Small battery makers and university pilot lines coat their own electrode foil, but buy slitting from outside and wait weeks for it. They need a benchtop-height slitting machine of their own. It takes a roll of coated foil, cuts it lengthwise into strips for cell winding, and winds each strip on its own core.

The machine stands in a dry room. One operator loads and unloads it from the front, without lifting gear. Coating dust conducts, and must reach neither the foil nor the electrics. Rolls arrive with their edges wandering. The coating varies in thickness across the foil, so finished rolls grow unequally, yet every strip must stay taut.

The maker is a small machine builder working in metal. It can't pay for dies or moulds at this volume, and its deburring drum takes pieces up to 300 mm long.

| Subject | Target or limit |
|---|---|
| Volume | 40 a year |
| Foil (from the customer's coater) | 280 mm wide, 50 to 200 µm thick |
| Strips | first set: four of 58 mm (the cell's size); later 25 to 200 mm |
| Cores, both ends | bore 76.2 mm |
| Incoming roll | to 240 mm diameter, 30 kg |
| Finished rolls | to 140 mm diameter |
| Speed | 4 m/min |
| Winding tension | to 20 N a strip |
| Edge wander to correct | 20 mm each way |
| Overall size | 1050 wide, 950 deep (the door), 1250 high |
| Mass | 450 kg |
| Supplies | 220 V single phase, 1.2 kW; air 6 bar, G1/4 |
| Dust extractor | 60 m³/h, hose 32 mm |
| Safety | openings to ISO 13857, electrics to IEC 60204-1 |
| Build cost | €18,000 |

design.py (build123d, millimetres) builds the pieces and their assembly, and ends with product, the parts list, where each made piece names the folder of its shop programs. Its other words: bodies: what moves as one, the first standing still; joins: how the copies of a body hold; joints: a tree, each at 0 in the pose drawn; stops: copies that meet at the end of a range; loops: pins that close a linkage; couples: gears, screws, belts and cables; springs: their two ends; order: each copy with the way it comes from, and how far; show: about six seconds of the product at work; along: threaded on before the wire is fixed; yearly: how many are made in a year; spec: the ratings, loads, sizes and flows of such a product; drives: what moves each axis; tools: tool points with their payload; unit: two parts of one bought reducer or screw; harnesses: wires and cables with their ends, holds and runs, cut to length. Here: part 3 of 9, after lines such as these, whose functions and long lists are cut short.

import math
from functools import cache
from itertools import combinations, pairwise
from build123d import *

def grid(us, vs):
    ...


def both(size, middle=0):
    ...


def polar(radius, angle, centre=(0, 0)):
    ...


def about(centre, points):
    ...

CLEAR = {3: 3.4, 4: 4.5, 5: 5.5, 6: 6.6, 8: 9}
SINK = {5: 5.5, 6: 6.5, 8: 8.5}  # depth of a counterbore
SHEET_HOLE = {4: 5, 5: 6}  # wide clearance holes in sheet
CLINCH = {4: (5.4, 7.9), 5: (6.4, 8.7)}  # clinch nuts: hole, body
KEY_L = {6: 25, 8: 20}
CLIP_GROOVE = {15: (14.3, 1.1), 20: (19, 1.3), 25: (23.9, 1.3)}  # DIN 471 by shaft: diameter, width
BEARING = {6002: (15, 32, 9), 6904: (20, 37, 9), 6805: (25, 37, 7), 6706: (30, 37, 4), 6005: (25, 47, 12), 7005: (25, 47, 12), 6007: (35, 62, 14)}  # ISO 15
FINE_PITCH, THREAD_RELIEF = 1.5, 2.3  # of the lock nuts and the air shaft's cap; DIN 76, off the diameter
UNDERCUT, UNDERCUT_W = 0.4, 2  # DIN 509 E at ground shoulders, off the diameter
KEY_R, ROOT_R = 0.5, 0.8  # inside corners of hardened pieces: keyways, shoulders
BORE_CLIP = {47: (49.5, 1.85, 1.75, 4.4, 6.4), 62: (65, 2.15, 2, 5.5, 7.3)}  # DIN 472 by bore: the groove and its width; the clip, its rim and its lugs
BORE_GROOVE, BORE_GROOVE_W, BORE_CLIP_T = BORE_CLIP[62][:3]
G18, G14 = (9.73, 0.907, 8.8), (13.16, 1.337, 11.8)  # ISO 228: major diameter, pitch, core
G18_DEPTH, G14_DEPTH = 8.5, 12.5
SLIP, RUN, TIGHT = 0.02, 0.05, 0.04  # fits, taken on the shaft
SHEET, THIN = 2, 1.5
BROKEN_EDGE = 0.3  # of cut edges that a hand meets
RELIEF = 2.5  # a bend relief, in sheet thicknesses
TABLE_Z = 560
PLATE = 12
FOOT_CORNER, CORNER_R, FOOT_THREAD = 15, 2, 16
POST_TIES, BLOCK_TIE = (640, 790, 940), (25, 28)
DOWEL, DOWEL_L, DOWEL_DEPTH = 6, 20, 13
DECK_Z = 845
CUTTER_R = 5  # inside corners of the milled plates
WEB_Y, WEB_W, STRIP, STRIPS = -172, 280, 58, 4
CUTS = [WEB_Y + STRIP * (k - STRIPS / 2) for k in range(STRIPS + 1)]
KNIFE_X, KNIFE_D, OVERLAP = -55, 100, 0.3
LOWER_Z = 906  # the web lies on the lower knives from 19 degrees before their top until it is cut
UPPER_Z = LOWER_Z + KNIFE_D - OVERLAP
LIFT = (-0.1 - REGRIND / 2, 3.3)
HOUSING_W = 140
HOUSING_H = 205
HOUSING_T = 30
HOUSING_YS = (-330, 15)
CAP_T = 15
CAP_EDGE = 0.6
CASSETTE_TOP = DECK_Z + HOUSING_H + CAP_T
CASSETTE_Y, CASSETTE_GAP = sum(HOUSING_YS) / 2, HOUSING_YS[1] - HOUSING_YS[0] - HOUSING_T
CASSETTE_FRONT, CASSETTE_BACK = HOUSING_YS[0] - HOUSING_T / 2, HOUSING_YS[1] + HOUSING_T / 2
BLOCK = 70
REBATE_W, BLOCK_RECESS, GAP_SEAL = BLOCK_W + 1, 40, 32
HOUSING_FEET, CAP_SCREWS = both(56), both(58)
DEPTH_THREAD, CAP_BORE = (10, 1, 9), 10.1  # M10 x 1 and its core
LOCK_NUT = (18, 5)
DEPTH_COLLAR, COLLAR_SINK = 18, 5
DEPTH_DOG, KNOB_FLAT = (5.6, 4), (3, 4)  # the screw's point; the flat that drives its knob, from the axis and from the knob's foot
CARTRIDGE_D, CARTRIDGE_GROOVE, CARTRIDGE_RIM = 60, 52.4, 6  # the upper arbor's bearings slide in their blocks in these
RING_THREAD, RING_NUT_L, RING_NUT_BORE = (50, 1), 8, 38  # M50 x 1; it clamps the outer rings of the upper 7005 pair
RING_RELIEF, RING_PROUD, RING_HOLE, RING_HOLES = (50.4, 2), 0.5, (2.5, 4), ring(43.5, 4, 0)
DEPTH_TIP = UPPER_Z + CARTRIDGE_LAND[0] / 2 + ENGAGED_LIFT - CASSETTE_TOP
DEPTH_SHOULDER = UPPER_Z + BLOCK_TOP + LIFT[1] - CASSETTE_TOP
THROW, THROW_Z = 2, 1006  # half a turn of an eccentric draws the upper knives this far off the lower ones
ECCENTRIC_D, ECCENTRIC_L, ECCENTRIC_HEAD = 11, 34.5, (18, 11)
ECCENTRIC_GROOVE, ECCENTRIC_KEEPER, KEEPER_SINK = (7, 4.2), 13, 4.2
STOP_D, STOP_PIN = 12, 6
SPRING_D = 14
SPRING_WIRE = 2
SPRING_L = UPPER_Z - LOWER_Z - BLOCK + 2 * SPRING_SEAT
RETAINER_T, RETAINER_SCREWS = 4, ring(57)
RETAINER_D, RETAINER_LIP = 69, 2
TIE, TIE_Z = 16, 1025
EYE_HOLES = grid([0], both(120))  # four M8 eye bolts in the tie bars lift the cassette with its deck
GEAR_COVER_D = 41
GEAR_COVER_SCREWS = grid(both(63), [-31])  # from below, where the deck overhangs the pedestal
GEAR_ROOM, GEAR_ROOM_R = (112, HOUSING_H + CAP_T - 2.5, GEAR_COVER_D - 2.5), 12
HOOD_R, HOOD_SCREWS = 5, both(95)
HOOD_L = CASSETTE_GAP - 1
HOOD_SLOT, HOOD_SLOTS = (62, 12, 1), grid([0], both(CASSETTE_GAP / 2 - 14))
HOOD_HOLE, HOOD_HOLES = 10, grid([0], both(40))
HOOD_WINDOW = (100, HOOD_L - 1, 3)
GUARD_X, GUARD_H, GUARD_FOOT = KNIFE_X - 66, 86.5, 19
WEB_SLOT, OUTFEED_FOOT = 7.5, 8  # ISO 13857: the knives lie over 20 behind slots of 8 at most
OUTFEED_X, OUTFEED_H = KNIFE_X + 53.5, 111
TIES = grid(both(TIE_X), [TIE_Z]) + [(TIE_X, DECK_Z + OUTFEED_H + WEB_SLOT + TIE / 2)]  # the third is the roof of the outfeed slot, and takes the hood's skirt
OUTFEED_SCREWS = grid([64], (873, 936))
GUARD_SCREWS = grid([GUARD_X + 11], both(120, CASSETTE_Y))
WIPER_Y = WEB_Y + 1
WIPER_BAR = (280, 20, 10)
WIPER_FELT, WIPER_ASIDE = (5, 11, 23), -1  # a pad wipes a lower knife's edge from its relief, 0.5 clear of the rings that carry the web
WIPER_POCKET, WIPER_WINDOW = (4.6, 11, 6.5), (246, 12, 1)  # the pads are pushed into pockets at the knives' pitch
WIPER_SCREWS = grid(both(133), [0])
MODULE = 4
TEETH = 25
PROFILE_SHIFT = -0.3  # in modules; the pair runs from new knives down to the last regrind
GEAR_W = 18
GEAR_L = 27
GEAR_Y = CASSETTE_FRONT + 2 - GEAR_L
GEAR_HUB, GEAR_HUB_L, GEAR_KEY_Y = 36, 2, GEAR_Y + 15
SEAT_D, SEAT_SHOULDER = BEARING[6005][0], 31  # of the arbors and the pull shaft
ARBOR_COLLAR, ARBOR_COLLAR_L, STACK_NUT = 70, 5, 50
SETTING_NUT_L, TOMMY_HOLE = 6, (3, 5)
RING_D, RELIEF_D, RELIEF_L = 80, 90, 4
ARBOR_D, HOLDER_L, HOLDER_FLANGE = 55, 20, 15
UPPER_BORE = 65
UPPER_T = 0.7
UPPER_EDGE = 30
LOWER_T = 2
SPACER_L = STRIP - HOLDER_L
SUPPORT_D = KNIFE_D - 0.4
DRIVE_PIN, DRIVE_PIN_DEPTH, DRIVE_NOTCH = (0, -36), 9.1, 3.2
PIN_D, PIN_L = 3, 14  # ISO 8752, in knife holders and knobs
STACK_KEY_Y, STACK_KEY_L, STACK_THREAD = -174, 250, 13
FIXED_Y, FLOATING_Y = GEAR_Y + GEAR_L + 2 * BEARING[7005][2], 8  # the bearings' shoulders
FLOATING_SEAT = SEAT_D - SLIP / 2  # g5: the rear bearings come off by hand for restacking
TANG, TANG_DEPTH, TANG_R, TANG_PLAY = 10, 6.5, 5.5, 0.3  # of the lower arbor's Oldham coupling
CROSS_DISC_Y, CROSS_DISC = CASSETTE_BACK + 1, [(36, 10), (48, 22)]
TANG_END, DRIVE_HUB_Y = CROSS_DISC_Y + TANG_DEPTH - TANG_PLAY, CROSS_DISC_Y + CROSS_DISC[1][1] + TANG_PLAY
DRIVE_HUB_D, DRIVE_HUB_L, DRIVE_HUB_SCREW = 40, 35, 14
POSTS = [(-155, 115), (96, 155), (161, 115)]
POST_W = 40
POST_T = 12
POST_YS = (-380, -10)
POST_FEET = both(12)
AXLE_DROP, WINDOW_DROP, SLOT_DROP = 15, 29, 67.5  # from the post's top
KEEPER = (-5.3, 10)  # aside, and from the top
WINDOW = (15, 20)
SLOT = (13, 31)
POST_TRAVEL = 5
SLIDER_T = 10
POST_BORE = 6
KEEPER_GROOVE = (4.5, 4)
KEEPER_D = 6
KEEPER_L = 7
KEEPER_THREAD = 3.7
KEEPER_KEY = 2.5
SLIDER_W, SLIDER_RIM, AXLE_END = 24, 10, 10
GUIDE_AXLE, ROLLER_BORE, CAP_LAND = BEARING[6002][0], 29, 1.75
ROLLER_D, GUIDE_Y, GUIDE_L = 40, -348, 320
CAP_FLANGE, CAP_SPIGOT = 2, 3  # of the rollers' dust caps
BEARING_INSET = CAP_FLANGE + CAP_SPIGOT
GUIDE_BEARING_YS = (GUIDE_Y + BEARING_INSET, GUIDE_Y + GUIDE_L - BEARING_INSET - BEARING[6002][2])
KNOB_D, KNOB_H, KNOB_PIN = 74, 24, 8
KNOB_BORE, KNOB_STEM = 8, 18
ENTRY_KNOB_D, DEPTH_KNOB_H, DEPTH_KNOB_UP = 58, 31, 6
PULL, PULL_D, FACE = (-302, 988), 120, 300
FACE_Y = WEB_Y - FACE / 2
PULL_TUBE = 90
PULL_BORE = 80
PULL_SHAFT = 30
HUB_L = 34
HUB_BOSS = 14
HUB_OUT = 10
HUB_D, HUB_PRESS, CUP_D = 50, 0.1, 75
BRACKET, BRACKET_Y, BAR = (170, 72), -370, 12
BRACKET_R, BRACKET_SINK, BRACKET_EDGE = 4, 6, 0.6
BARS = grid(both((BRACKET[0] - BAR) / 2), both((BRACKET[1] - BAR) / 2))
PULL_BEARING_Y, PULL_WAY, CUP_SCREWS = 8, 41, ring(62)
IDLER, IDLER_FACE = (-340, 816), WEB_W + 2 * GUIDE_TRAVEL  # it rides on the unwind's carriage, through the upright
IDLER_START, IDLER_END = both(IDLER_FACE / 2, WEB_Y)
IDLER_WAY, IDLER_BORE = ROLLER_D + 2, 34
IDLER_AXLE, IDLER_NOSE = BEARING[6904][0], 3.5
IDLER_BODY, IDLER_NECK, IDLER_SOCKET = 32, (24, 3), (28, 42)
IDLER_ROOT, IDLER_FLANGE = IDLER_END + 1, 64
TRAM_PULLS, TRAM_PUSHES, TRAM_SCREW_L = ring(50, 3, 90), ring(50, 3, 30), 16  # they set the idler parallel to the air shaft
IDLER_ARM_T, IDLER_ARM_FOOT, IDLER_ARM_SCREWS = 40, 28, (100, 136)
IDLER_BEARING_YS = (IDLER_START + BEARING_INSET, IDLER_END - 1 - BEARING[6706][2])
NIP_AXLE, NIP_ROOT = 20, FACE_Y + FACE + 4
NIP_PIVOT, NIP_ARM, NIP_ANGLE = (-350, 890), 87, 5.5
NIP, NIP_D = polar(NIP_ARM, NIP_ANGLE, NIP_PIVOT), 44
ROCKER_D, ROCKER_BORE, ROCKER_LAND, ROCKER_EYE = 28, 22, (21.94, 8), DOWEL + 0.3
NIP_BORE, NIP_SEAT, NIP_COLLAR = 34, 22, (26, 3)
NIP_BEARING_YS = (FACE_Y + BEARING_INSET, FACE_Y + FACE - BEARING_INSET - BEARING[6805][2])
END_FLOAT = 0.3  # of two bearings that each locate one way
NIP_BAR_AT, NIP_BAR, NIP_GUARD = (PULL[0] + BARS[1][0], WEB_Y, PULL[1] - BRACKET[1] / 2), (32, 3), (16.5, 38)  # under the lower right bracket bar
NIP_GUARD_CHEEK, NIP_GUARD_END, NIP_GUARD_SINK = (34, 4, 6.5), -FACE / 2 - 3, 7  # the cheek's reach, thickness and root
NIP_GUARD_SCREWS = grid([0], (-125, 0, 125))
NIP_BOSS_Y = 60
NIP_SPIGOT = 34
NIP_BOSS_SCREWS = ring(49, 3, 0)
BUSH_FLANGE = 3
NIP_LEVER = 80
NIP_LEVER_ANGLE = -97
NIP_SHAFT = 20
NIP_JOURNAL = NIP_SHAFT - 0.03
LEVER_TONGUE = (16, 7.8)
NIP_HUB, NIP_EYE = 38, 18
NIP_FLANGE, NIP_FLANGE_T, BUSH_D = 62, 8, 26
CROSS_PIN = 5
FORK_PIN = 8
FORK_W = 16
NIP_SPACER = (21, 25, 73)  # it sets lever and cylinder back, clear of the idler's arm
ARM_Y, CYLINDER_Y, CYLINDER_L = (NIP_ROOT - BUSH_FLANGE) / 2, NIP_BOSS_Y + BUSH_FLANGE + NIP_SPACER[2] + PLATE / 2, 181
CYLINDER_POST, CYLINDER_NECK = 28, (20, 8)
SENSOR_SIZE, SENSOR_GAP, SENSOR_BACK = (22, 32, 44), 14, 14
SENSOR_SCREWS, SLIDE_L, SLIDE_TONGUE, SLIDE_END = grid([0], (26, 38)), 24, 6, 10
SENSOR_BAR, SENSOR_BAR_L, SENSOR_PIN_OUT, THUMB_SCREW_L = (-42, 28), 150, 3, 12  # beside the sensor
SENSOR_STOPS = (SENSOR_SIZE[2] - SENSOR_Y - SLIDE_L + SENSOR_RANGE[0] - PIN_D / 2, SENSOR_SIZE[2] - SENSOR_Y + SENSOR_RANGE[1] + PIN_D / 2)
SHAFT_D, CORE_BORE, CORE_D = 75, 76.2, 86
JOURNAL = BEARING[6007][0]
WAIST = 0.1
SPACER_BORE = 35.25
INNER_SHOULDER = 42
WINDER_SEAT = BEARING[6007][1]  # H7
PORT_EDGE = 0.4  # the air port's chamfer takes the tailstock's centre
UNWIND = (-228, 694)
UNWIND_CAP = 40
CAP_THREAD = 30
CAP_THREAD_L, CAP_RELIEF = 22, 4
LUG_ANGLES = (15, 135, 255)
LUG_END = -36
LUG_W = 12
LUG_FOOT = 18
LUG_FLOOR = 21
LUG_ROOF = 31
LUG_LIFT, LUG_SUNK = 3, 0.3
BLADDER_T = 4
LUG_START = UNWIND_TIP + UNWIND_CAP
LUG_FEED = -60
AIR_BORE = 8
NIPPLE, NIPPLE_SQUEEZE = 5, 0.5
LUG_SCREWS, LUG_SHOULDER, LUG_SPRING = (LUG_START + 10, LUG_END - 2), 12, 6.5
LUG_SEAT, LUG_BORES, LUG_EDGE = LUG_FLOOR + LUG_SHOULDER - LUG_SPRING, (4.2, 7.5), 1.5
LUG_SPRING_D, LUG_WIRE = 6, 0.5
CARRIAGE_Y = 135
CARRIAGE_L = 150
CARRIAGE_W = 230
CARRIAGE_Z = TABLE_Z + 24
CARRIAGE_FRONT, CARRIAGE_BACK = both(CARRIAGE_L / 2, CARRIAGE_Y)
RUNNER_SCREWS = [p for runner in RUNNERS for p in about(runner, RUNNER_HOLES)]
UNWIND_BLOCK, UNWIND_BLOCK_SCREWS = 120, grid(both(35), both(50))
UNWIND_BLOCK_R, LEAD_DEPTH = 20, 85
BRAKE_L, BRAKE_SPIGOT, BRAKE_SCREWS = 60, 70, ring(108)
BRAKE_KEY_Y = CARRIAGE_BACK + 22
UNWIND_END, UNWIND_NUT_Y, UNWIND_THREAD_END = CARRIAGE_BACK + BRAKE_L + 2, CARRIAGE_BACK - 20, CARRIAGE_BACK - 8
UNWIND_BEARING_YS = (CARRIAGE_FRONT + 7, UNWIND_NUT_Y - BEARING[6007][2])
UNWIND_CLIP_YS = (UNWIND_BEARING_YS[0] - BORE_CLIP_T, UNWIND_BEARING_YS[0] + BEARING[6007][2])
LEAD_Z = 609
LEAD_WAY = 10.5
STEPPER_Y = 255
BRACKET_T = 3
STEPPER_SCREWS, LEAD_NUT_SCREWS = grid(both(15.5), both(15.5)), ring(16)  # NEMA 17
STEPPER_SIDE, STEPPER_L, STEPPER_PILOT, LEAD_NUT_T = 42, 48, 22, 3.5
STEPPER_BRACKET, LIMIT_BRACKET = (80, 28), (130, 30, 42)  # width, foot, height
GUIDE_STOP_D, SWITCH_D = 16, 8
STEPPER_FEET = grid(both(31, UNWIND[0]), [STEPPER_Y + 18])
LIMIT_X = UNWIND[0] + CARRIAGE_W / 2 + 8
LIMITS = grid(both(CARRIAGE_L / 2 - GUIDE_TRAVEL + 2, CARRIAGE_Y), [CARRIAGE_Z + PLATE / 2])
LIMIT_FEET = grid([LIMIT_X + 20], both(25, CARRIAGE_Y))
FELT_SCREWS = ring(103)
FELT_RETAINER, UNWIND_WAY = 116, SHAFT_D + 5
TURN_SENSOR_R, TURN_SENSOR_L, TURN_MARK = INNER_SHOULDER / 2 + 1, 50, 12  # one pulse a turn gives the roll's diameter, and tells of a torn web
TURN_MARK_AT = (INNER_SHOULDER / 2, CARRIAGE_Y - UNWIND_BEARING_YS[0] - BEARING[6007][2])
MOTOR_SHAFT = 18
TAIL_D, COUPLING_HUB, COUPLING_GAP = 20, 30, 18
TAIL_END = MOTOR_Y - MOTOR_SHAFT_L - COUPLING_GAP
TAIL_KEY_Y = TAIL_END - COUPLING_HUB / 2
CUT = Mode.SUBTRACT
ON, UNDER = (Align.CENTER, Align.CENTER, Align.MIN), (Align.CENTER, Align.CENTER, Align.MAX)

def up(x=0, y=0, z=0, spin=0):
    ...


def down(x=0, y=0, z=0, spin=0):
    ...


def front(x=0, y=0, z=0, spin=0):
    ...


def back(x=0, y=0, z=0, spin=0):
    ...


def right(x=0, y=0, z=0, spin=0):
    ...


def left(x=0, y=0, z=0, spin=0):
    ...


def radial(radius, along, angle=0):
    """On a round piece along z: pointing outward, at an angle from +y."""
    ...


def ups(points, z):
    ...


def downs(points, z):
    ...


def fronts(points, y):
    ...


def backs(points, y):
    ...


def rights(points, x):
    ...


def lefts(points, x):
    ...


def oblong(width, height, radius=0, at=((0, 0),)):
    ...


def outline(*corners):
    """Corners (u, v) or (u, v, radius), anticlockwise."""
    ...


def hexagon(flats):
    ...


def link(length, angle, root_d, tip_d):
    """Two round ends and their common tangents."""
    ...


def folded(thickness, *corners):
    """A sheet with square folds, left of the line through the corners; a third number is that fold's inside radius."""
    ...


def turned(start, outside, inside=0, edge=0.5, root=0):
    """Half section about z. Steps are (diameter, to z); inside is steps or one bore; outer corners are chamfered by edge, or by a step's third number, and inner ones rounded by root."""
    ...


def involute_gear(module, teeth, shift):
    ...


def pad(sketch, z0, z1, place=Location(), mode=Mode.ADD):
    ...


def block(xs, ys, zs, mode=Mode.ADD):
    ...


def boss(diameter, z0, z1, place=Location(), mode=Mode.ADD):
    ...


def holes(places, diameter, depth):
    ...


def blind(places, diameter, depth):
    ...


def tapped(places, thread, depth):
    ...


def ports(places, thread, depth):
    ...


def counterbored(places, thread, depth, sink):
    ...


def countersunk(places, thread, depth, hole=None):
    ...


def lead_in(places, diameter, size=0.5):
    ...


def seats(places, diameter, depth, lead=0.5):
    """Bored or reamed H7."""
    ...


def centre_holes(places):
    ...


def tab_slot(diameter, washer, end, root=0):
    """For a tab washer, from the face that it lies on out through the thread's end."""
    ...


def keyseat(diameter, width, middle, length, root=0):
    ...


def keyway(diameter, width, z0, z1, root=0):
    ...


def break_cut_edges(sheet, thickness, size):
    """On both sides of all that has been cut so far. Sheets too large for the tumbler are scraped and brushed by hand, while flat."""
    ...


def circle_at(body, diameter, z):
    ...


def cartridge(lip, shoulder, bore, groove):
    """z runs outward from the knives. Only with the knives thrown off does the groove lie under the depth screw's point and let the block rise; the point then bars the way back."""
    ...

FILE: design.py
def make_front_cartridge():  # for two 7005, which stand a little proud of their seat for the ring nut
    (_, seat, width), (relief_d, relief_l) = BEARING[7005], RING_RELIEF
    face = 2 * width - FIXED_Y
    bore = [(seat, face - RING_PROUD, 0.4), (relief_d, face + relief_l, 0), (RING_THREAD[0], face + RING_NUT_L)]
    return cartridge(-CASSETTE_FRONT - HOUSING_T, -FIXED_Y, bore, -HOUSING_YS[0] - THROW)


def make_rear_cartridge():  # for a 6005, with which it floats
    _, seat, width = BEARING[6005]
    face, (clip_d, clip_w, *_) = FLOATING_Y + width, BORE_CLIP[seat]
    bore = [(seat, face, 0), (clip_d, face + clip_w, 0), (seat, face + CARTRIDGE_RIM, 0)]
    with BuildPart() as body:
        add(cartridge(CASSETTE_BACK - HOUSING_T, FLOATING_Y, bore, HOUSING_YS[1] + THROW))
        lead_in([up(z=face + CARTRIDGE_RIM)], seat)
    return body.part


def make_ring_nut():  # M50 x 1, for a pin spanner
    with BuildPart() as nut:
        revolve(turned(0, [(RING_THREAD[0], RING_NUT_L, 0.7)], [(BLOCK_RECESS, RETAINER_LIP), (RING_NUT_BORE, RING_NUT_L)], 0.3), Axis.Z)
        blind(ups(RING_HOLES, RING_NUT_L), *RING_HOLE)
    return nut.part


def make_eccentric():
    """The housing's side is z = 0. Its pin runs in the front cartridge's groove, and is at dead centre at both stops."""
    (head_d, head_l), (near, far) = ECCENTRIC_HEAD, both(ECCENTRIC_GROOVE[1] / 2, -ECCENTRIC_KEEPER)
    with BuildPart() as spindle:
        revolve(turned(-ECCENTRIC_L, [(ECCENTRIC_D - 0.03, near), (ECCENTRIC_GROOVE[0], far), (ECCENTRIC_D - 0.03, 0), (head_d, head_l)]), Axis.Z)
        blind([down(-THROW / 2, 0, -ECCENTRIC_L)], DOWEL - SLIP, DOWEL_DEPTH)  # reamed
        holes([radial(head_d / 2, head_l / 2)], DOWEL - SLIP, head_d)  # reamed
    return spindle.part


def make_block_spring():
    with BuildPart() as spring:
        revolve(turned(0, [(SPRING_D, SPRING_L)], SPRING_D - 2 * SPRING_WIRE, 0), Axis.Z)
    return spring.part


def make_overlap_stop():  # ground to the deepest overlap of fully reground knives
    with BuildPart() as stop:
        revolve(turned(-STOP_PIN, [(STOP_PIN + SLIP, 0), (STOP_D, UPPER_Z - LOWER_Z - BLOCK + LIFT[0])]), Axis.Z)
    return stop.part


def make_bearing_retainer():
    with BuildPart() as retainer:
        revolve(turned(-RETAINER_LIP, [(BEARING[7005][1] - 0.1, 0), (RETAINER_D, RETAINER_T)], [(BLOCK_RECESS, 0), (GAP_SEAL, RETAINER_T)]), Axis.Z)
        countersunk(ups(RETAINER_SCREWS, RETAINER_T), 4, RETAINER_T)
    return retainer.part


def make_housing_cap():
    with BuildPart() as cap:
        Box(HOUSING_W, HOUSING_T, CAP_T, align=ON)
        chamfer(cap.edges().filter_by(Plane.XY), CAP_EDGE)
        counterbored([up(x, 0, CAP_T) for x in CAP_SCREWS], 6, CAP_T, SINK[6])
        holes([down()], CAP_BORE, CAP_T)
        holes([down()], DEPTH_COLLAR + 1, COLLAR_SINK)
    return cap.part


def make_depth_screw():
    """M10 x 1 in the block and for the lock nut; the collar bears under the cap, whose top is z = 0. The hardened point stops on the cartridge's land before the knives part; for reground knives, shims on the collar lower it."""
    (d, pitch, _), (dog_d, dog_l) = DEPTH_THREAD, DEPTH_DOG
    steps = [(dog_d, DEPTH_TIP + dog_l, 0.2), (d, DEPTH_SHOULDER - 2 * pitch), (d - 1.5 * pitch, DEPTH_SHOULDER), (DEPTH_COLLAR, COLLAR_SINK - CAP_T), (d, DEPTH_KNOB_UP), (KNOB_BORE - SLIP, DEPTH_KNOB_UP + KNOB_STEM)]
    with BuildPart() as screw:
        revolve(turned(DEPTH_TIP, steps), Axis.Z)
        block((KNOB_FLAT[0], KNOB_BORE), both(KNOB_BORE), (DEPTH_KNOB_UP + KNOB_FLAT[1], DEPTH_KNOB_UP + KNOB_STEM), CUT)
    return screw.part


def make_depth_lock_nut():  # knurled, M10 x 1
    with BuildPart() as nut:
        revolve(turned(0, [LOCK_NUT], DEPTH_THREAD[0], 0.3), Axis.Z)
    return nut.part


def make_tie_bar():
    with BuildPart() as bar:
        Box(TIE, CASSETTE_GAP, TIE)
        tapped([front(y=-CASSETTE_GAP / 2), back(y=CASSETTE_GAP / 2)], 6, 14)
        holes([left(-TIE / 2, y) for y in HOOD_SCREWS], 5, TIE)  # M5
        holes(ups(EYE_HOLES, TIE / 2), 8, TIE)  # M8
    return bar.part


def make_knife_hood(edge=BROKEN_EDGE):
    half, infeed, outfeed = HOUSING_W / 2, DECK_Z + GUARD_H + WEB_SLOT - CASSETTE_TOP, DECK_Z + OUTFEED_H + WEB_SLOT - CASSETTE_TOP
    with BuildPart() as hood:
        pad(folded(THIN, (half, outfeed), (half, 0, HOOD_R), (-half, 0, HOOD_R), (-half, infeed)), *both(HOOD_L / 2), front())
        extrude(oblong(*HOOD_SLOT, HOOD_SLOTS), -THIN, mode=CUT)
        holes(ups(HOOD_HOLES, 0), HOOD_HOLE, THIN)
        break_cut_edges(hood, THIN, edge)
        holes(lefts(grid(HOOD_SCREWS, [TIE_Z - CASSETTE_TOP]), -half), SHEET_HOLE[5], THIN)
        holes(rights(grid(HOOD_SCREWS, [TIES[2][1] - CASSETTE_TOP]), half), SHEET_HOLE[5], THIN)  # behind the first exit roller
    return hood.part


def make_hood_window():  # smoked, behind the hood's slots and holes
    with BuildPart() as window:
        extrude(oblong(*HOOD_WINDOW), SHEET)
    return window.part


def make_infeed_guard():
    wiper = left(0, WIPER_Y - CASSETTE_Y, LOWER_Z - DECK_Z)
    with BuildPart() as guard:
        pad(folded(THIN, (0, GUARD_H), (0, 0), (GUARD_FOOT, 0)), *both(HOOD_L / 2), front())
        pad(oblong(*WIPER_WINDOW), -THIN, 0, wiper, CUT)
        holes([wiper * Pos(p) for p in WIPER_SCREWS] + downs(about((-GUARD_X, -CASSETTE_Y), GUARD_SCREWS), 0), CLINCH[4][0], THIN)
    return guard.part


def make_outfeed_guard():  # the strips leave over its top flange
    reach, end, relief = KNIFE_X + HOUSING_W / 2 - OUTFEED_X, CASSETTE_GAP / 2, RELIEF * THIN
    with BuildPart() as guard:
        pad(folded(THIN, (reach, end), (0, end), (0, -end), (reach, -end)), OUTFEED_FOOT, OUTFEED_H - relief)
        pad(folded(THIN, (reach, OUTFEED_H), (0, OUTFEED_H), (0, OUTFEED_FOOT)), *both(end - relief), front())
        with Locations((KNIFE_X - OUTFEED_X, 0, -DECK_Z)):
            holes(fronts(OUTFEED_SCREWS, -end) + backs(OUTFEED_SCREWS, end), SHEET_HOLE[4], THIN)
    return guard.part


def make_wiper_bar():
    (length, width, thick), (*pocket, depth) = WIPER_BAR, WIPER_POCKET
    with BuildPart() as bar:
        Box(length, width, thick, align=ON)
        extrude(oblong(*pocket, 1.6, [(WIPER_Y - WIPER_ASIDE - y, 0) for y in CUTS]), depth, mode=CUT)
        holes(downs(WIPER_SCREWS, 0), CLEAR[4], thick)
    return bar.part


def make_gear_cover():
    high = HOUSING_H + CAP_T
    with BuildPart() as cover:
        block(both(HOUSING_W / 2), (-GEAR_COVER_D, 0), (0, high))
        pad(oblong(GEAR_ROOM[0], 2 * GEAR_ROOM[1], GEAR_ROOM_R), 0, GEAR_ROOM[2], front(), CUT)
        tapped(downs(GEAR_COVER_SCREWS, 0), 6, 15)
    return cover.part


def clip_groove(shaft, start, seat=None):
    """Two steps of a shaft: up to a circlip's groove, and the groove."""
    diameter, width = CLIP_GROOVE[shaft]
    return [(seat or shaft, start), (diameter, start + width)]


def arbor(shift, driven):
    """z is the product's y. M25 x 1.5, gear and 7005 pair; a collar if driven, else M50 x 1.5 for the setting nut; knife stack; M50 x 1.5; floating 6005 with its circlip."""
    shoulder, nut = CUTS[0] - HOLDER_L + shift, CUTS[-1] + SPACER_L + shift
    start, clip = GEAR_Y - 10, FLOATING_Y + BEARING[6005][2]
    collar = [(SEAT_SHOULDER, shoulder - ARBOR_COLLAR_L), (ARBOR_COLLAR, shoulder), (ARBOR_D - UNDERCUT, shoulder + UNDERCUT_W)]
    setting = [(SEAT_SHOULDER, shoulder - SETTING_NUT_L), (STACK_NUT, shoulder + 1, 1), (STACK_NUT - THREAD_RELIEF, shoulder + 1 + 2 * FINE_PITCH)]
    steps = [(SEAT_D, GEAR_Y, 1), (SEAT_D - THREAD_RELIEF, GEAR_Y + 2 * FINE_PITCH), (SEAT_D, FIXED_Y - UNDERCUT_W), (SEAT_D - UNDERCUT, FIXED_Y), *(collar if driven else setting),
             (ARBOR_D - SLIP, nut - 1 - 2 * FINE_PITCH), (STACK_NUT - THREAD_RELIEF, nut - 1), (STACK_NUT, nut + STACK_THREAD, 1),
             (SEAT_SHOULDER, FLOATING_Y), (SEAT_D - UNDERCUT, FLOATING_Y + UNDERCUT_W), *clip_groove(SEAT_D, clip, FLOATING_SEAT), (FLOATING_SEAT, TANG_END if driven else clip + 5)]
    with BuildPart() as shaft:
        revolve(turned(start, steps, root=KEY_R), Axis.Z)
        centre_holes([down(z=start), up(z=steps[-1][1])])
        tab_slot(SEAT_D, GEAR_Y, start, KEY_R)
        tab_slot(STACK_NUT, nut, nut + STACK_THREAD, KEY_R)
        keyseat(SEAT_D, 8, GEAR_KEY_Y, KEY_L[8], KEY_R)
        keyseat(ARBOR_D, 6, STACK_KEY_Y, STACK_KEY_L, KEY_R)
    return shaft.part


def make_upper_arbor():
    return arbor(0, False)


def make_lower_arbor():
    """With its tang upright, it lifts out of the cross disc."""
    with BuildPart() as shaft:
        add(arbor(LOWER_T, True))
        flats = grid(both((TANG - RUN + SEAT_D) / 2), [CROSS_DISC_Y - TANG_R + SEAT_D / 2])
        pad(oblong(SEAT_D, SEAT_D, TANG_R, flats), *both(SEAT_D), front(), CUT)
    return shaft.part


def make_cross_disc():  # of the Oldham coupling; its flange keeps it behind the liner while the arbor is out
    diameter, length = CROSS_DISC[1]
    with BuildPart() as disc:
        revolve(turned(0, CROSS_DISC), Axis.Z)
        block(both(TANG / 2), both(diameter), (0, TANG_DEPTH), CUT)
        block(both(diameter), both(TANG / 2), (length - TANG_DEPTH, length), CUT)
    return disc.part


def make_drive_hub():  # on the knife motor; its two dogs run in the cross disc
    with BuildPart() as hub:
        revolve(turned(0, [(DRIVE_HUB_D, DRIVE_HUB_L + TANG_DEPTH)], MOTOR_SHAFT), Axis.Z)
        for side in (-1, 1):
            block(both(DRIVE_HUB_D), (side * (TANG - RUN) / 2, side * DRIVE_HUB_D), (DRIVE_HUB_L, DRIVE_HUB_L + TANG_DEPTH), CUT)
        keyway(MOTOR_SHAFT, 6, 0, DRIVE_HUB_L)
        holes([radial(DRIVE_HUB_D / 2, DRIVE_HUB_SCREW, 90)], 6, DRIVE_HUB_D / 2)  # M6
    return hub.part


def make_setting_nut():  # M50 x 1.5; it shifts the upper stack 0.5 each way, and the stack nut jams it
    with BuildPart() as nut:
        revolve(turned(0, [(ARBOR_COLLAR, SETTING_NUT_L)], STACK_NUT, 0.3), Axis.Z)
        blind([radial(ARBOR_COLLAR / 2, SETTING_NUT_L / 2, angle) for angle in range(0, 360, 90)], *TOMMY_HOLE)
    return nut.part


def make_knife_gear():
    with BuildPart() as gear:
        pad(involute_gear(MODULE, TEETH, PROFILE_SHIFT), 0, GEAR_W)
        boss(GEAR_HUB, GEAR_W, GEAR_W + GEAR_HUB_L)
        boss(SEAT_SHOULDER, GEAR_W, GEAR_L)
        fillet(circle_at(gear, GEAR_HUB, GEAR_W) + circle_at(gear, SEAT_SHOULDER, GEAR_W + GEAR_HUB_L), ROOT_R)
        seats([down(), up(z=GEAR_L)], SEAT_D, GEAR_L)
        keyway(SEAT_D, 8, 0, GEAR_L, KEY_R)
    return gear.part


def arbor_ring(steps, edge=0.3):
    with BuildPart() as body:
        revolve(turned(0, steps, ARBOR_D, edge), Axis.Z)
        for (_, shoulder), (diameter, _) in zip(steps, steps[1:]):
            fillet(circle_at(body, diameter, shoulder), ROOT_R)
        keyway(ARBOR_D, 6, 0, steps[-1][1], KEY_R)
    return body.part


def drive_notch():
    return oblong(DRIVE_NOTCH, DRIVE_NOTCH + 10, DRIVE_NOTCH / 2, about(DRIVE_PIN, [(0, 5)]))


def make_upper_knife():
    bevel = UPPER_T / math.tan(math.radians(UPPER_EDGE))
    with BuildPart() as knife:
        revolve(Plane.XZ * outline((UPPER_BORE / 2, 0), (KNIFE_D / 2 - bevel, 0), (KNIFE_D / 2, UPPER_T), (UPPER_BORE / 2, UPPER_T)), Axis.Z)
        extrude(drive_notch(), UPPER_T, mode=CUT)
    return knife.part


def make_lower_knife():  # a square shearing edge
    return arbor_ring([(KNIFE_D, LOWER_T)], 0)


def make_knife_holder():  # its pin turns the knife, which floats on the wave spring
    with BuildPart() as holder:
        add(arbor_ring([(RING_D, HOLDER_FLANGE), (UPPER_BORE - RUN, HOLDER_L)]))
        blind(ups([DRIVE_PIN], HOLDER_FLANGE), PIN_D, DRIVE_PIN_DEPTH)
    return holder.part


def make_relief_ring():  # the upper knife dips into its step
    return arbor_ring([(SUPPORT_D, HOLDER_L - LOWER_T - RELIEF_L), (RELIEF_D, HOLDER_L - LOWER_T)])


def make_knife_spacer():  # its length sets the strip's width
    return arbor_ring([(RING_D, SPACER_L)])


def make_support_ring():  # the lower arbor's spacer, which carries the strip
    return arbor_ring([(SUPPORT_D, SPACER_L)])

# Guide rollers


def post(height):
    with BuildPart() as body:
        Box(POST_W, POST_T, height, align=ON)
        pad(oblong(*WINDOW, 3, [(0, height - WINDOW_DROP)]), *both(POST_T / 2), front(), CUT)
        pad(oblong(*SLOT, SLOT[0] / 2, [(0, height - SLOT_DROP)]), *both(POST_T / 2), front(), CUT)
        holes([up(z=height)], POST_BORE, WINDOW_DROP)  # reamed
        keeper = [front(KEEPER[0], -POST_T / 2, height - KEEPER[1])]
        countersunk(keeper, KEEPER_D, KEEPER_L + 0.5, KEEPER_D)
        holes(keeper, 3, POST_T)  # M3
        tapped([down(x) for x in POST_FEET], 5, 15)
    return body.part


def make_short_post():
    return post(POSTS[0][1])


def make_tall_post():
    return post(POSTS[1][1])


def make_roller_slider():
    """The origin is on the roller's axis, in the middle of the post."""
    nut, peg, face = AXLE_DROP - WINDOW_DROP, AXLE_DROP - SLOT_DROP, POST_T / 2 + 2 * RUN
    with BuildPart() as slider:
        pad(oblong(SLIDER_W, 2 * SLIDER_RIM - peg, 4, [(0, peg / 2)]), face, POST_T / 2 + SLIDER_T, back())
        pad(oblong(WINDOW[0] - 0.1, WINDOW[1] - 2 * POST_TRAVEL, 3, [(0, nut)]), 1 - POST_T / 2, face, back())
        boss(SLOT[0] - 0.1, 2, face, back(z=peg))
        holes([up()], 6, WINDOW_DROP)  # M6
        holes([front(y=POST_T / 2)], AXLE_END, SLIDER_T)  # reamed
        holes([up(0, (POST_T + SLIDER_T) / 2, SLIDER_RIM)], 4, SLIDER_RIM)  # M4
    return slider.part


def make_post_screw():
    """M6; the post's top is z = 0."""
    (foot, top), groove = both(WINDOW[1] / 2, -WINDOW_DROP), both(KEEPER_GROOVE[1] / 2, -KEEPER[1])
    with BuildPart() as screw:
        revolve(turned(foot + 0.5, [(6, top - 1), (4.6, top + 1), (POST_BORE - RUN, groove[0]), (KEEPER_GROOVE[0], groove[1]), (POST_BORE - RUN, 0), (KNOB_BORE - RUN, KNOB_STEM)]), Axis.Z)
        holes([right(KNOB_BORE / 2, 0, KNOB_PIN)], PIN_D, KNOB_BORE)
    return screw.part


def make_keeper_screw():
    """Its plain shank lies in the post screw's groove; the tip is M3."""
    rim, shank, relief = 1.12 * KEEPER_D, (KEEPER_D - RUN) / 2, KEEPER_THREAD - POST_T
    tip = [(0, -POST_T), (1.1, -POST_T), (1.5, 0.4 - POST_T), (1.5, relief), (1.15, relief), (1.15, -KEEPER_L)]
    with BuildPart() as screw:
        revolve(Plane.XZ * outline(*tip, (shank, -KEEPER_L), (shank, shank - rim), (rim - 0.3, -0.3), (rim - 0.3, 0), (0, 0)), Axis.Z)
        blind([up()], KEEPER_KEY, KEEPER_KEY + 0.5)
        pad(hexagon(KEEPER_KEY), -KEEPER_KEY, 0, mode=CUT)
    return screw.part


def roller_tube(start, end, bearing, bearing_ys, diameter=ROLLER_D, bore=ROLLER_BORE):
    """z is the product's y. Both seats have the size of the front bearing."""
    _, seat, width = BEARING[bearing]
    with BuildPart() as tube:
        revolve(turned(start, [(diameter, end)], [(seat - SLIP, bearing_ys[0] + width), (bore, bearing_ys[1]), (seat - SLIP, end)]), Axis.Z)  # N7: the outer rings turn
    return tube.part


def dust_cap(bearing, diameter=ROLLER_D):
    """Pressed into the roller over the circlip; its bore is a gap seal."""
    bore, seat, _ = BEARING[bearing]
    with BuildPart() as cap:
        revolve(turned(0, [(diameter, CAP_FLANGE), (seat - SLIP + 2 * TIGHT, BEARING_INSET)], [(bore + 0.6, CAP_FLANGE + 1), (seat - 2 * CAP_LAND, BEARING_INSET)], 0.3), Axis.Z)
    return cap.part


def make_guide_cap():
    return dust_cap(6002)


def make_guide_roller():
    return roller_tube(GUIDE_Y + CAP_FLANGE, GUIDE_Y + GUIDE_L - CAP_FLANGE, 6002, GUIDE_BEARING_YS)


def make_guide_axle():
    """Ground shafting, h6, for two 6002; z is the product's y."""
    a, b, start, end = POST_YS[0] + POST_T / 2, POST_YS[1] - POST_T / 2, GUIDE_BEARING_YS[0], GUIDE_BEARING_YS[1] + BEARING[6002][2]
    grooves = clip_groove(GUIDE_AXLE, start - CLIP_GROOVE[GUIDE_AXLE][1]) + clip_groove(GUIDE_AXLE, end)
    with BuildPart() as axle:
        revolve(turned(a + 0.5, [(AXLE_END - RUN, a + SLIDER_T), *grooves, (GUIDE_AXLE, b - SLIDER_T), (AXLE_END - RUN, b - 0.5)]), Axis.Z)
    return axle.part


# Pull roller, idler and nip


def make_pull_shaft():
    """z is the product's y; a 6005 at each end."""
    clip = PULL_BEARING_Y + BEARING[6005][2]
    with BuildPart() as shaft:
        revolve(turned(BRACKET_Y, [(SEAT_D, BRACKET_Y + PLATE - UNDERCUT_W), (SEAT_D - UNDERCUT, BRACKET_Y + PLATE), (PULL_SHAFT - RUN, PULL_BEARING_Y),
                                   (SEAT_D - UNDERCUT, PULL_BEARING_Y + UNDERCUT_W), *clip_groove(SEAT_D, clip), (SEAT_D, clip + 6), (TAIL_D, TAIL_END)]), Axis.Z)
        centre_holes([up(z=TAIL_END)])
        for y in both(FACE / 2 + HUB_OUT - HUB_L / 2, WEB_Y):
            keyseat(PULL_SHAFT, 8, y, KEY_L[8])
        keyseat(TAIL_D, 6, TAIL_KEY_Y, KEY_L[6])
    return shaft.part


def make_pull_hub():
    with BuildPart() as hub:
        revolve(turned(0, [(HUB_D, HUB_BOSS), (PULL_BORE + HUB_PRESS, HUB_L)], PULL_SHAFT, 1), Axis.Z)
        keyway(PULL_SHAFT, 8, 0, HUB_L)
        holes([radial(HUB_D / 2, HUB_OUT / 2, 90)], 6, 12)  # M6
    return hub.part


def make_pull_tube():
    with BuildPart() as tube:
        revolve(turned(0, [(PULL_TUBE, FACE)], [(PULL_BORE, HUB_L - HUB_OUT), (PULL_BORE - 2, FACE - HUB_L + HUB_OUT), (PULL_BORE, FACE)]), Axis.Z)  # the hubs stop on shoulders
    return tube.part


def make_pull_rubber():
    with BuildPart() as rubber:
        revolve(turned(0, [(PULL_D, FACE)], PULL_TUBE), Axis.Z)
    return rubber.part


def make_outboard_bracket():
    with BuildPart() as bracket:
        extrude(oblong(*BRACKET, BRACKET_R), -PLATE)
        chamfer(bracket.edges().group_by(Axis.Z)[-1], BRACKET_EDGE)
        holes([up()], BEARING[6005][1] - SLIP, PLATE)  # N7 seat for a 6005
        lead_in([up()], BEARING[6005][1] - SLIP, 1)
        counterbored(ups(BARS, 0), 5, PLATE, BRACKET_SINK)
    return bracket.part


def make_bracket_bar():
    length = -BRACKET_Y - PLATE
    with BuildPart() as bar:
        Box(BAR, BAR, length, align=ON)
        tapped([down(), up(z=length)], 5, 15)
        tapped([front(0, -BAR / 2, -WEB_Y - y) for _, y in NIP_GUARD_SCREWS], 4, 7.5)
    return bar.part


def make_bearing_cup():
    with BuildPart() as cup:
        revolve(turned(0, [(CUP_D, PLATE)], [(BEARING[6005][1], PULL_BEARING_Y), (PULL_WAY, PLATE)]), Axis.Z)
        holes(downs(CUP_SCREWS, 0), CLEAR[5], PLATE)
    return cup.part


def make_idler_roller():
    return roller_tube(IDLER_START + CAP_FLANGE, IDLER_END, 6904, IDLER_BEARING_YS, bore=IDLER_BORE)


def make_idler_cap():
    return dust_cap(6904)


def make_idler_axle():
    """z is the product's y. A 6904 between circlip and neck locates the roller, a 6706 floats at the root, and the end is shrunk into the foot."""
    (clip, rear), (neck_d, neck_l), (socket_d, socket_l) = IDLER_BEARING_YS, IDLER_NECK, IDLER_SOCKET
    shoulder = clip + BEARING[6904][2]
    steps = [*clip_groove(IDLER_AXLE, clip - CLIP_GROOVE[IDLER_AXLE][1]), (IDLER_AXLE, shoulder), (neck_d, shoulder + neck_l), (IDLER_BODY, rear - 1),
             (BEARING[6706][0], IDLER_ROOT), (socket_d + TIGHT, IDLER_ROOT + socket_l - 2)]
    with BuildPart() as axle:
        revolve(turned(IDLER_START - IDLER_NOSE, steps), Axis.Z)
    return axle.part


def make_idler_foot():  # as thick as the roller, so that both pass through one gap seal in the upright
    socket_d, socket_l = IDLER_SOCKET
    with BuildPart() as foot:
        revolve(turned(IDLER_ROOT, [(ROLLER_D, CARRIAGE_FRONT - PLATE), (IDLER_FLANGE, CARRIAGE_FRONT)], [(socket_d, IDLER_ROOT + socket_l), (CLEAR[8], CARRIAGE_FRONT, 0)]), Axis.Z)
        lead_in([up(z=CARRIAGE_FRONT)], CLEAR[8])
        holes(ups(TRAM_PULLS, CARRIAGE_FRONT), 6, PLATE)  # M6
    return foot.part


def make_idler_arm():  # it stands on the unwind block; the origin is on the idler's axis
    half, sole, (first, last) = IDLER_FLANGE / 2, UNWIND[1] + UNWIND_BLOCK / 2 - IDLER[1], IDLER_ARM_SCREWS
    top, toe = sole + IDLER_ARM_FOOT, last + 14
    with BuildPart() as arm:
        pad(outline((40, sole, 10), (toe, sole, 3), (toe, top, 3), (first - 16, top, 10), (12, half, 20), (-half, half, 20), (-half, -20, 20)), -IDLER_ARM_T, 0, front())
        counterbored(backs(TRAM_PULLS, IDLER_ARM_T), 6, IDLER_ARM_T, SINK[6])
        holes(backs(TRAM_PUSHES, IDLER_ARM_T), 8, IDLER_ARM_T)  # M8
        holes(backs(TRAM_PUSHES, IDLER_ARM_T), CLEAR[8], IDLER_ARM_T - TRAM_SCREW_L)
        holes(ups(grid(IDLER_ARM_SCREWS, [IDLER_ARM_T / 2]), top), CLEAR[8], IDLER_ARM_FOOT)
    return arm.part


def make_sensor_bar():
    with BuildPart() as bar:
        Box(BAR, BAR, SENSOR_BAR_L, align=ON)
        tapped([down()], 5, 15)
        holes(rights(grid([0], SENSOR_STOPS), BAR / 2), PIN_D, BAR)
    return bar.part


def make_sensor_slide():  # the origin is the sensor's; the thumb screw draws it against one side of the bar
    (x, y), seat, end = SENSOR_BAR, SENSOR_SIZE[1] / 2, SENSOR_SIZE[2]
    heel, top, tongue = x - BAR / 2 - SLIDE_END, y + BAR, seat + SLIDE_TONGUE
    with BuildPart() as slide:
        pad(outline((heel, seat, CORNER_R), (SLIDE_TONGUE, seat), (SLIDE_TONGUE, tongue, CORNER_R), (x + BAR, tongue, CUTTER_R), (x + BAR, top, CORNER_R), (heel, top, CORNER_R)), end - SLIDE_L, end)
        pad(oblong(BAR + 2 * RUN, BAR + 2 * RUN, 0, [(x - RUN, y)]), end - SLIDE_L, end, mode=CUT)
        holes([left(heel, y, end - SLIDE_L / 2)], 5, SLIDE_END)  # M5
        holes(backs(SENSOR_SCREWS, tongue), CLEAR[4], SLIDE_TONGUE)
    return slide.part


def make_nip_roller():
    return roller_tube(FACE_Y + CAP_FLANGE, FACE_Y + FACE - CAP_FLANGE, 6805, NIP_BEARING_YS, NIP_D, NIP_BORE)


def make_nip_cap():
    return dust_cap(6805, NIP_D)


def make_nip_rocker():
    """z is the product's y. It carries two 6805 and rocks every way on the land at the middle of the face, so that nip force and web tension stay even however the axle bends."""
    bore, _, width = BEARING[6805]
    with BuildPart() as rocker:
        revolve(turned(FACE_Y, [(bore, NIP_BEARING_YS[0] + width), (ROCKER_D, NIP_BEARING_YS[1] - END_FLOAT), (bore, FACE_Y + FACE)], ROCKER_BORE, 0.3), Axis.Z)
        holes([right(ROCKER_D / 2, 0, WEB_Y)], ROCKER_EYE, ROCKER_D)  # the pin only keeps it from turning and sliding
    return rocker.part


def make_nip_axle():
    """z is the product's y. It is pressed into the arm up to its collar; the short land bears the rocker."""
    (land_d, land_l), (collar_d, collar_l) = ROCKER_LAND, NIP_COLLAR
    steps = [(NIP_AXLE, WEB_Y - land_l / 2), (land_d, WEB_Y + land_l / 2), (NIP_AXLE, NIP_ROOT - collar_l), (collar_d, NIP_ROOT), (NIP_SEAT + TIGHT, -BUSH_FLANGE)]
    with BuildPart() as axle:
        revolve(turned(FACE_Y, steps), Axis.Z)
        centre_holes([down(z=FACE_Y)])
        holes([right(land_d / 2, 0, WEB_Y)], DOWEL - SLIP, land_d)  # reamed
    return axle.part


def make_nip_bar():  # it ends 4 short of the pull roller
    width, thick = NIP_BAR
    with BuildPart() as bar:
        extrude(oblong(width, FACE, CORNER_R, [((BAR - width) / 2, 0)]), thick)
        holes(downs(NIP_GUARD_SCREWS, 0), SHEET_HOLE[4], thick)
    return bar.part


def make_nip_guard():
    """Its square lower edge stands at the middle of the roller's swing, 3.5 to 5 from it, so that no wedge leads into the nip. The cheek keeps a finger out of the front end."""
    (reach, drop), (cheek, thick, root) = NIP_GUARD, NIP_GUARD_CHEEK
    with BuildPart() as guard:
        pad(outline((-cheek, NIP_GUARD_END - thick), (BAR / 2, NIP_GUARD_END - thick), (BAR / 2, FACE / 2), (-reach, FACE / 2), (-reach, NIP_GUARD_END, root), (-cheek, NIP_GUARD_END)), -drop, 0)
        counterbored(downs(NIP_GUARD_SCREWS, -drop), 4, drop, NIP_GUARD_SINK)
    return guard.part


def make_nip_arm():
    thick, tip = -NIP_ROOT - BUSH_FLANGE, polar(NIP_ARM, NIP_ANGLE)
    with BuildPart() as arm:
        pad(link(NIP_ARM, NIP_ANGLE, NIP_HUB, NIP_HUB), *both(thick / 2))
        seats([up(z=thick / 2), down(z=-thick / 2)], NIP_SHAFT, thick)
        seats(ups([tip], thick / 2), NIP_SEAT, thick)
        holes([radial(NIP_HUB, 0)], CROSS_PIN, 2 * NIP_HUB)
    return arm.part


def make_nip_lever():
    tip = polar(NIP_LEVER, NIP_LEVER_ANGLE)
    with BuildPart() as lever:
        pad(link(NIP_LEVER, NIP_LEVER_ANGLE, NIP_HUB, NIP_EYE), *both(PLATE / 2))
        for way in (-1, 1):  # thinned for the rod's fork
            block(both(30), both(LEVER_TONGUE[0], tip[1]), (way * LEVER_TONGUE[1] / 2, way * PLATE), CUT)
        seats([up(z=PLATE / 2)], NIP_SHAFT, PLATE)
        holes(ups([tip], PLATE / 2), FORK_PIN, PLATE)  # reamed
        holes([left(-NIP_HUB, spin=180)], CROSS_PIN, 2 * NIP_HUB)
    return lever.part


def make_nip_shaft():
    with BuildPart() as shaft:
        revolve(turned(NIP_ROOT, [(NIP_SHAFT + TIGHT, -BUSH_FLANGE), (NIP_JOURNAL, CYLINDER_Y + PLATE / 2 + 2)]), Axis.Z)
        holes([radial(NIP_SHAFT, ARM_Y), radial(NIP_SHAFT, CYLINDER_Y, 90)], CROSS_PIN, 2 * NIP_SHAFT)
    return shaft.part


def make_nip_boss():
    with BuildPart() as body:
        revolve(turned(0, [(NIP_SPIGOT - SLIP, PLATE), (NIP_FLANGE, PLATE + NIP_FLANGE_T), (NIP_HUB, NIP_BOSS_Y)], BUSH_D), Axis.Z)
        holes(ups(NIP_BOSS_SCREWS, PLATE + NIP_FLANGE_T), CLEAR[5], NIP_FLANGE_T)
    return body.part


def make_nip_spacer():
    bore, diameter, length = NIP_SPACER
    with BuildPart() as spacer:
        revolve(turned(0, [(diameter, length)], bore, 0.3), Axis.Z)
    return spacer.part


def make_cylinder_post():
    length, (neck_d, neck_l) = CYLINDER_Y - FORK_W / 2 - PLATE, CYLINDER_NECK
    with BuildPart() as body:
        revolve(turned(0, [(CYLINDER_POST, length - neck_l), (neck_d, length)]), Axis.Z)
        tapped([down(), up(z=length)], 6, 15)
    return body.part


# Unwind


def journals(bearings, end):
    """Steps of a winding shaft: shoulder, k5 seats for two 6007, which the lock nut clamps, with a thinner length between them, relief and M35 x 1.5."""
    (first, second), width = bearings, BEARING[6007][2]
    return [(INNER_SHOULDER, first), (JOURNAL - UNDERCUT, first + UNDERCUT_W), (JOURNAL, first + width + 3), (JOURNAL - WAIST, second - 3), (JOURNAL, second + width - FINE_PITCH),
            (JOURNAL - THREAD_RELIEF, second + width + FINE_PITCH), (JOURNAL, end, 1)]


def bearing_spacer(bearings):
    """The lock nut clamps both inner rings through it, and not through the balls."""
    with BuildPart() as spacer:
        revolve(turned(0, [(INNER_SHOULDER, bearings[1] - bearings[0] - BEARING[6007][2])], SPACER_BORE), Axis.Z)
    return spacer.part


def make_unwind_spacer():
    with BuildPart() as spacer:
        add(bearing_spacer(UNWIND_BEARING_YS))
        holes([radial(*TURN_MARK_AT)], TURN_MARK, 6)
    return spacer.part


def make_felt_retainer():
    with BuildPart() as retainer:
        revolve(turned(0, [(FELT_RETAINER, SHEET)], UNWIND_WAY, 0), Axis.Z)
        holes(downs(FELT_SCREWS, 0), CLEAR[4], SHEET)
    return retainer.part


def lug_outline(width, play=0, start=LUG_START, end=LUG_END):
    """Seen from outside the shaft: square at the cap, round where the cutter ends."""
    with BuildSketch() as sketch:
        with Locations((0, end)):
            Circle(width / 2)
            Rectangle(width, end - start - play, align=(Align.CENTER, Align.MAX))
    return sketch.sketch


def make_air_shaft():
    """For 76.2 cores; z is the product's y. M30 x 1.5 for the cap, two 6007, M35 x 1.5, the brake's seat, G1/4."""
    with BuildPart() as shaft:
        steps = journals(UNWIND_BEARING_YS, UNWIND_THREAD_END)
        revolve(turned(LUG_START - CAP_THREAD_L, [(CAP_THREAD, LUG_START - 3, 1), (CAP_THREAD - THREAD_RELIEF, LUG_START), (SHAFT_D, CARRIAGE_FRONT - 20), *steps, (TAIL_D, UNWIND_END)]), Axis.Z)
        tab_slot(JOURNAL, UNWIND_NUT_Y, UNWIND_THREAD_END)
        for angle in LUG_ANGLES:
            pad(lug_outline(LUG_W), LUG_ROOF, SHAFT_D / 2 + 1, radial(0, 0, angle), CUT)
            pad(lug_outline(LUG_FOOT), LUG_FLOOR, LUG_ROOF, radial(0, 0, angle), CUT)
        tapped([radial(LUG_FLOOR, y, angle) for y, angle in grid(LUG_SCREWS, LUG_ANGLES)], 3, 8)
        blind([up(z=UNWIND_END)], AIR_BORE, UNWIND_END - LUG_FEED + 6)
        holes([radial(LUG_FLOOR, LUG_FEED, angle) for angle in LUG_ANGLES], NIPPLE, LUG_FLOOR - 2)
        ports([up(z=UNWIND_END)], G14, G14_DEPTH)
        lead_in([up(z=UNWIND_END)], G14[0], PORT_EDGE)
        keyseat(TAIL_D, 6, BRAKE_KEY_Y, KEY_L[6])
    return shaft.part


def shaft_cap(length, edge):
    """It shuts the T-slots; M30 x 1.5."""
    with BuildPart() as cap:
        revolve(turned(0, [(SHAFT_D, length)], [(0, length - CAP_THREAD_L - CAP_RELIEF), (CAP_THREAD + 1, length - CAP_THREAD_L), (CAP_THREAD, length)], 0), Axis.Z)
        chamfer(cap.edges().sort_by(Axis.Z)[0], edge)
    return cap.part


def make_air_shaft_cap():
    return shaft_cap(UNWIND_CAP, 1.5)


def make_lug():
    foot, crown = LUG_FLOOR + BLADDER_T, SHAFT_D / 2 - LUG_SUNK
    with BuildPart() as lug:
        pad(lug_outline(LUG_FOOT - 0.6, 0.3), 0, LUG_ROOF - LUG_LIFT - foot)
        pad(lug_outline(LUG_W - 0.2, 0.3), 0, crown - foot)
        chamfer(lug.edges().group_by(Axis.Z)[-1], LUG_EDGE)
        for diameter, depth in zip(LUG_BORES, (crown - foot, crown - LUG_SEAT)):  # for the return springs and their screws
            holes(ups(grid([0], LUG_SCREWS), crown - foot), diameter, depth)
    return lug.part


def make_lug_spring():
    with BuildPart() as spring:
        revolve(turned(0, [(LUG_SPRING_D, LUG_SPRING)], LUG_SPRING_D - 2 * LUG_WIRE, 0), Axis.Z)
    return spring.part


def make_carriage():
    with BuildPart() as plate:
        extrude(oblong(CARRIAGE_W, CARRIAGE_L, 3), PLATE)
        holes(downs(RUNNER_SCREWS, 0), CLEAR[5], PLATE)
        countersunk(downs(UNWIND_BLOCK_SCREWS, 0), 8, PLATE)
    return plate.part


def make_unwind_block():
    end, foot, lead = CARRIAGE_L / 2, CARRIAGE_Z + PLATE - UNWIND[1], (0, LEAD_Z - UNWIND[1])
    with BuildPart() as body:
        side = UNWIND_BLOCK / 2
        pad(outline((-side, foot), (side, foot), (side, side, UNWIND_BLOCK_R), (-side, side, UNWIND_BLOCK_R)), *both(end), front())
        seats([back(y=end)], BRAKE_SPIGOT, CARRIAGE_BACK - UNWIND_NUT_Y)  # room for the lock nut; it centres the brake
        seats([front(y=-end), back(y=UNWIND_NUT_Y - CARRIAGE_Y)], WINDER_SEAT, CARRIAGE_L)  # bored through in one pass, for two 6007
        for y in (UNWIND_CLIP_YS[0], UNWIND_CLIP_YS[1] + BORE_CLIP_T - BORE_GROOVE_W):
            boss(BORE_GROOVE, 0, BORE_GROOVE_W, back(y=y - CARRIAGE_Y), CUT)
        tapped(backs(BRAKE_SCREWS, end), 6, 12)
        blind(backs([lead], end), LEAD_WAY, LEAD_DEPTH)
        tapped(backs(about(lead, LEAD_NUT_SCREWS), end), 3, 8)
        tapped(downs(UNWIND_BLOCK_SCREWS, foot), 8, 20)
        tapped(ups(about((IDLER[0] - UNWIND[0], -end), grid(IDLER_ARM_SCREWS, [IDLER_ARM_T / 2])), side), 8, 20)
        holes([right(side)], SWITCH_D, side)  # M8 x 1, for the turn sensor
        tapped([right(side, *BLOCK_TIE)], 4, 11)
    return body.part

def make_stepper_bracket():
    axis, (width, foot) = LEAD_Z - TABLE_Z, STEPPER_BRACKET
    with BuildPart() as bracket:
        pad(folded(BRACKET_T, (-BRACKET_T, axis + STEPPER_SIDE / 2), (-BRACKET_T, 0), (foot, 0)), *both(width / 2), right())
        holes([back(z=axis)], STEPPER_PILOT + 0.5, BRACKET_T)  # NEMA 17
        holes(backs(about((0, axis), STEPPER_SCREWS), 0), CLEAR[3], BRACKET_T)
        holes(downs(about((-UNWIND[0], -STEPPER_Y), STEPPER_FEET), 0), SHEET_HOLE[5], BRACKET_T)
    return bracket.part


def make_limit_bracket():
    width, foot, height = LIMIT_BRACKET
    with BuildPart() as bracket:
        pad(folded(BRACKET_T, (0, height), (0, 0), (foot, 0)), *both(width / 2), front())
        holes(lefts(about((-CARRIAGE_Y, -TABLE_Z), LIMITS), 0), SWITCH_D + 0.4, BRACKET_T)  # for M8 proximity switches
        holes(downs(about((-LIMIT_X, -CARRIAGE_Y), LIMIT_FEET), 0), SHEET_HOLE[5], BRACKET_T)
    return bracket.part
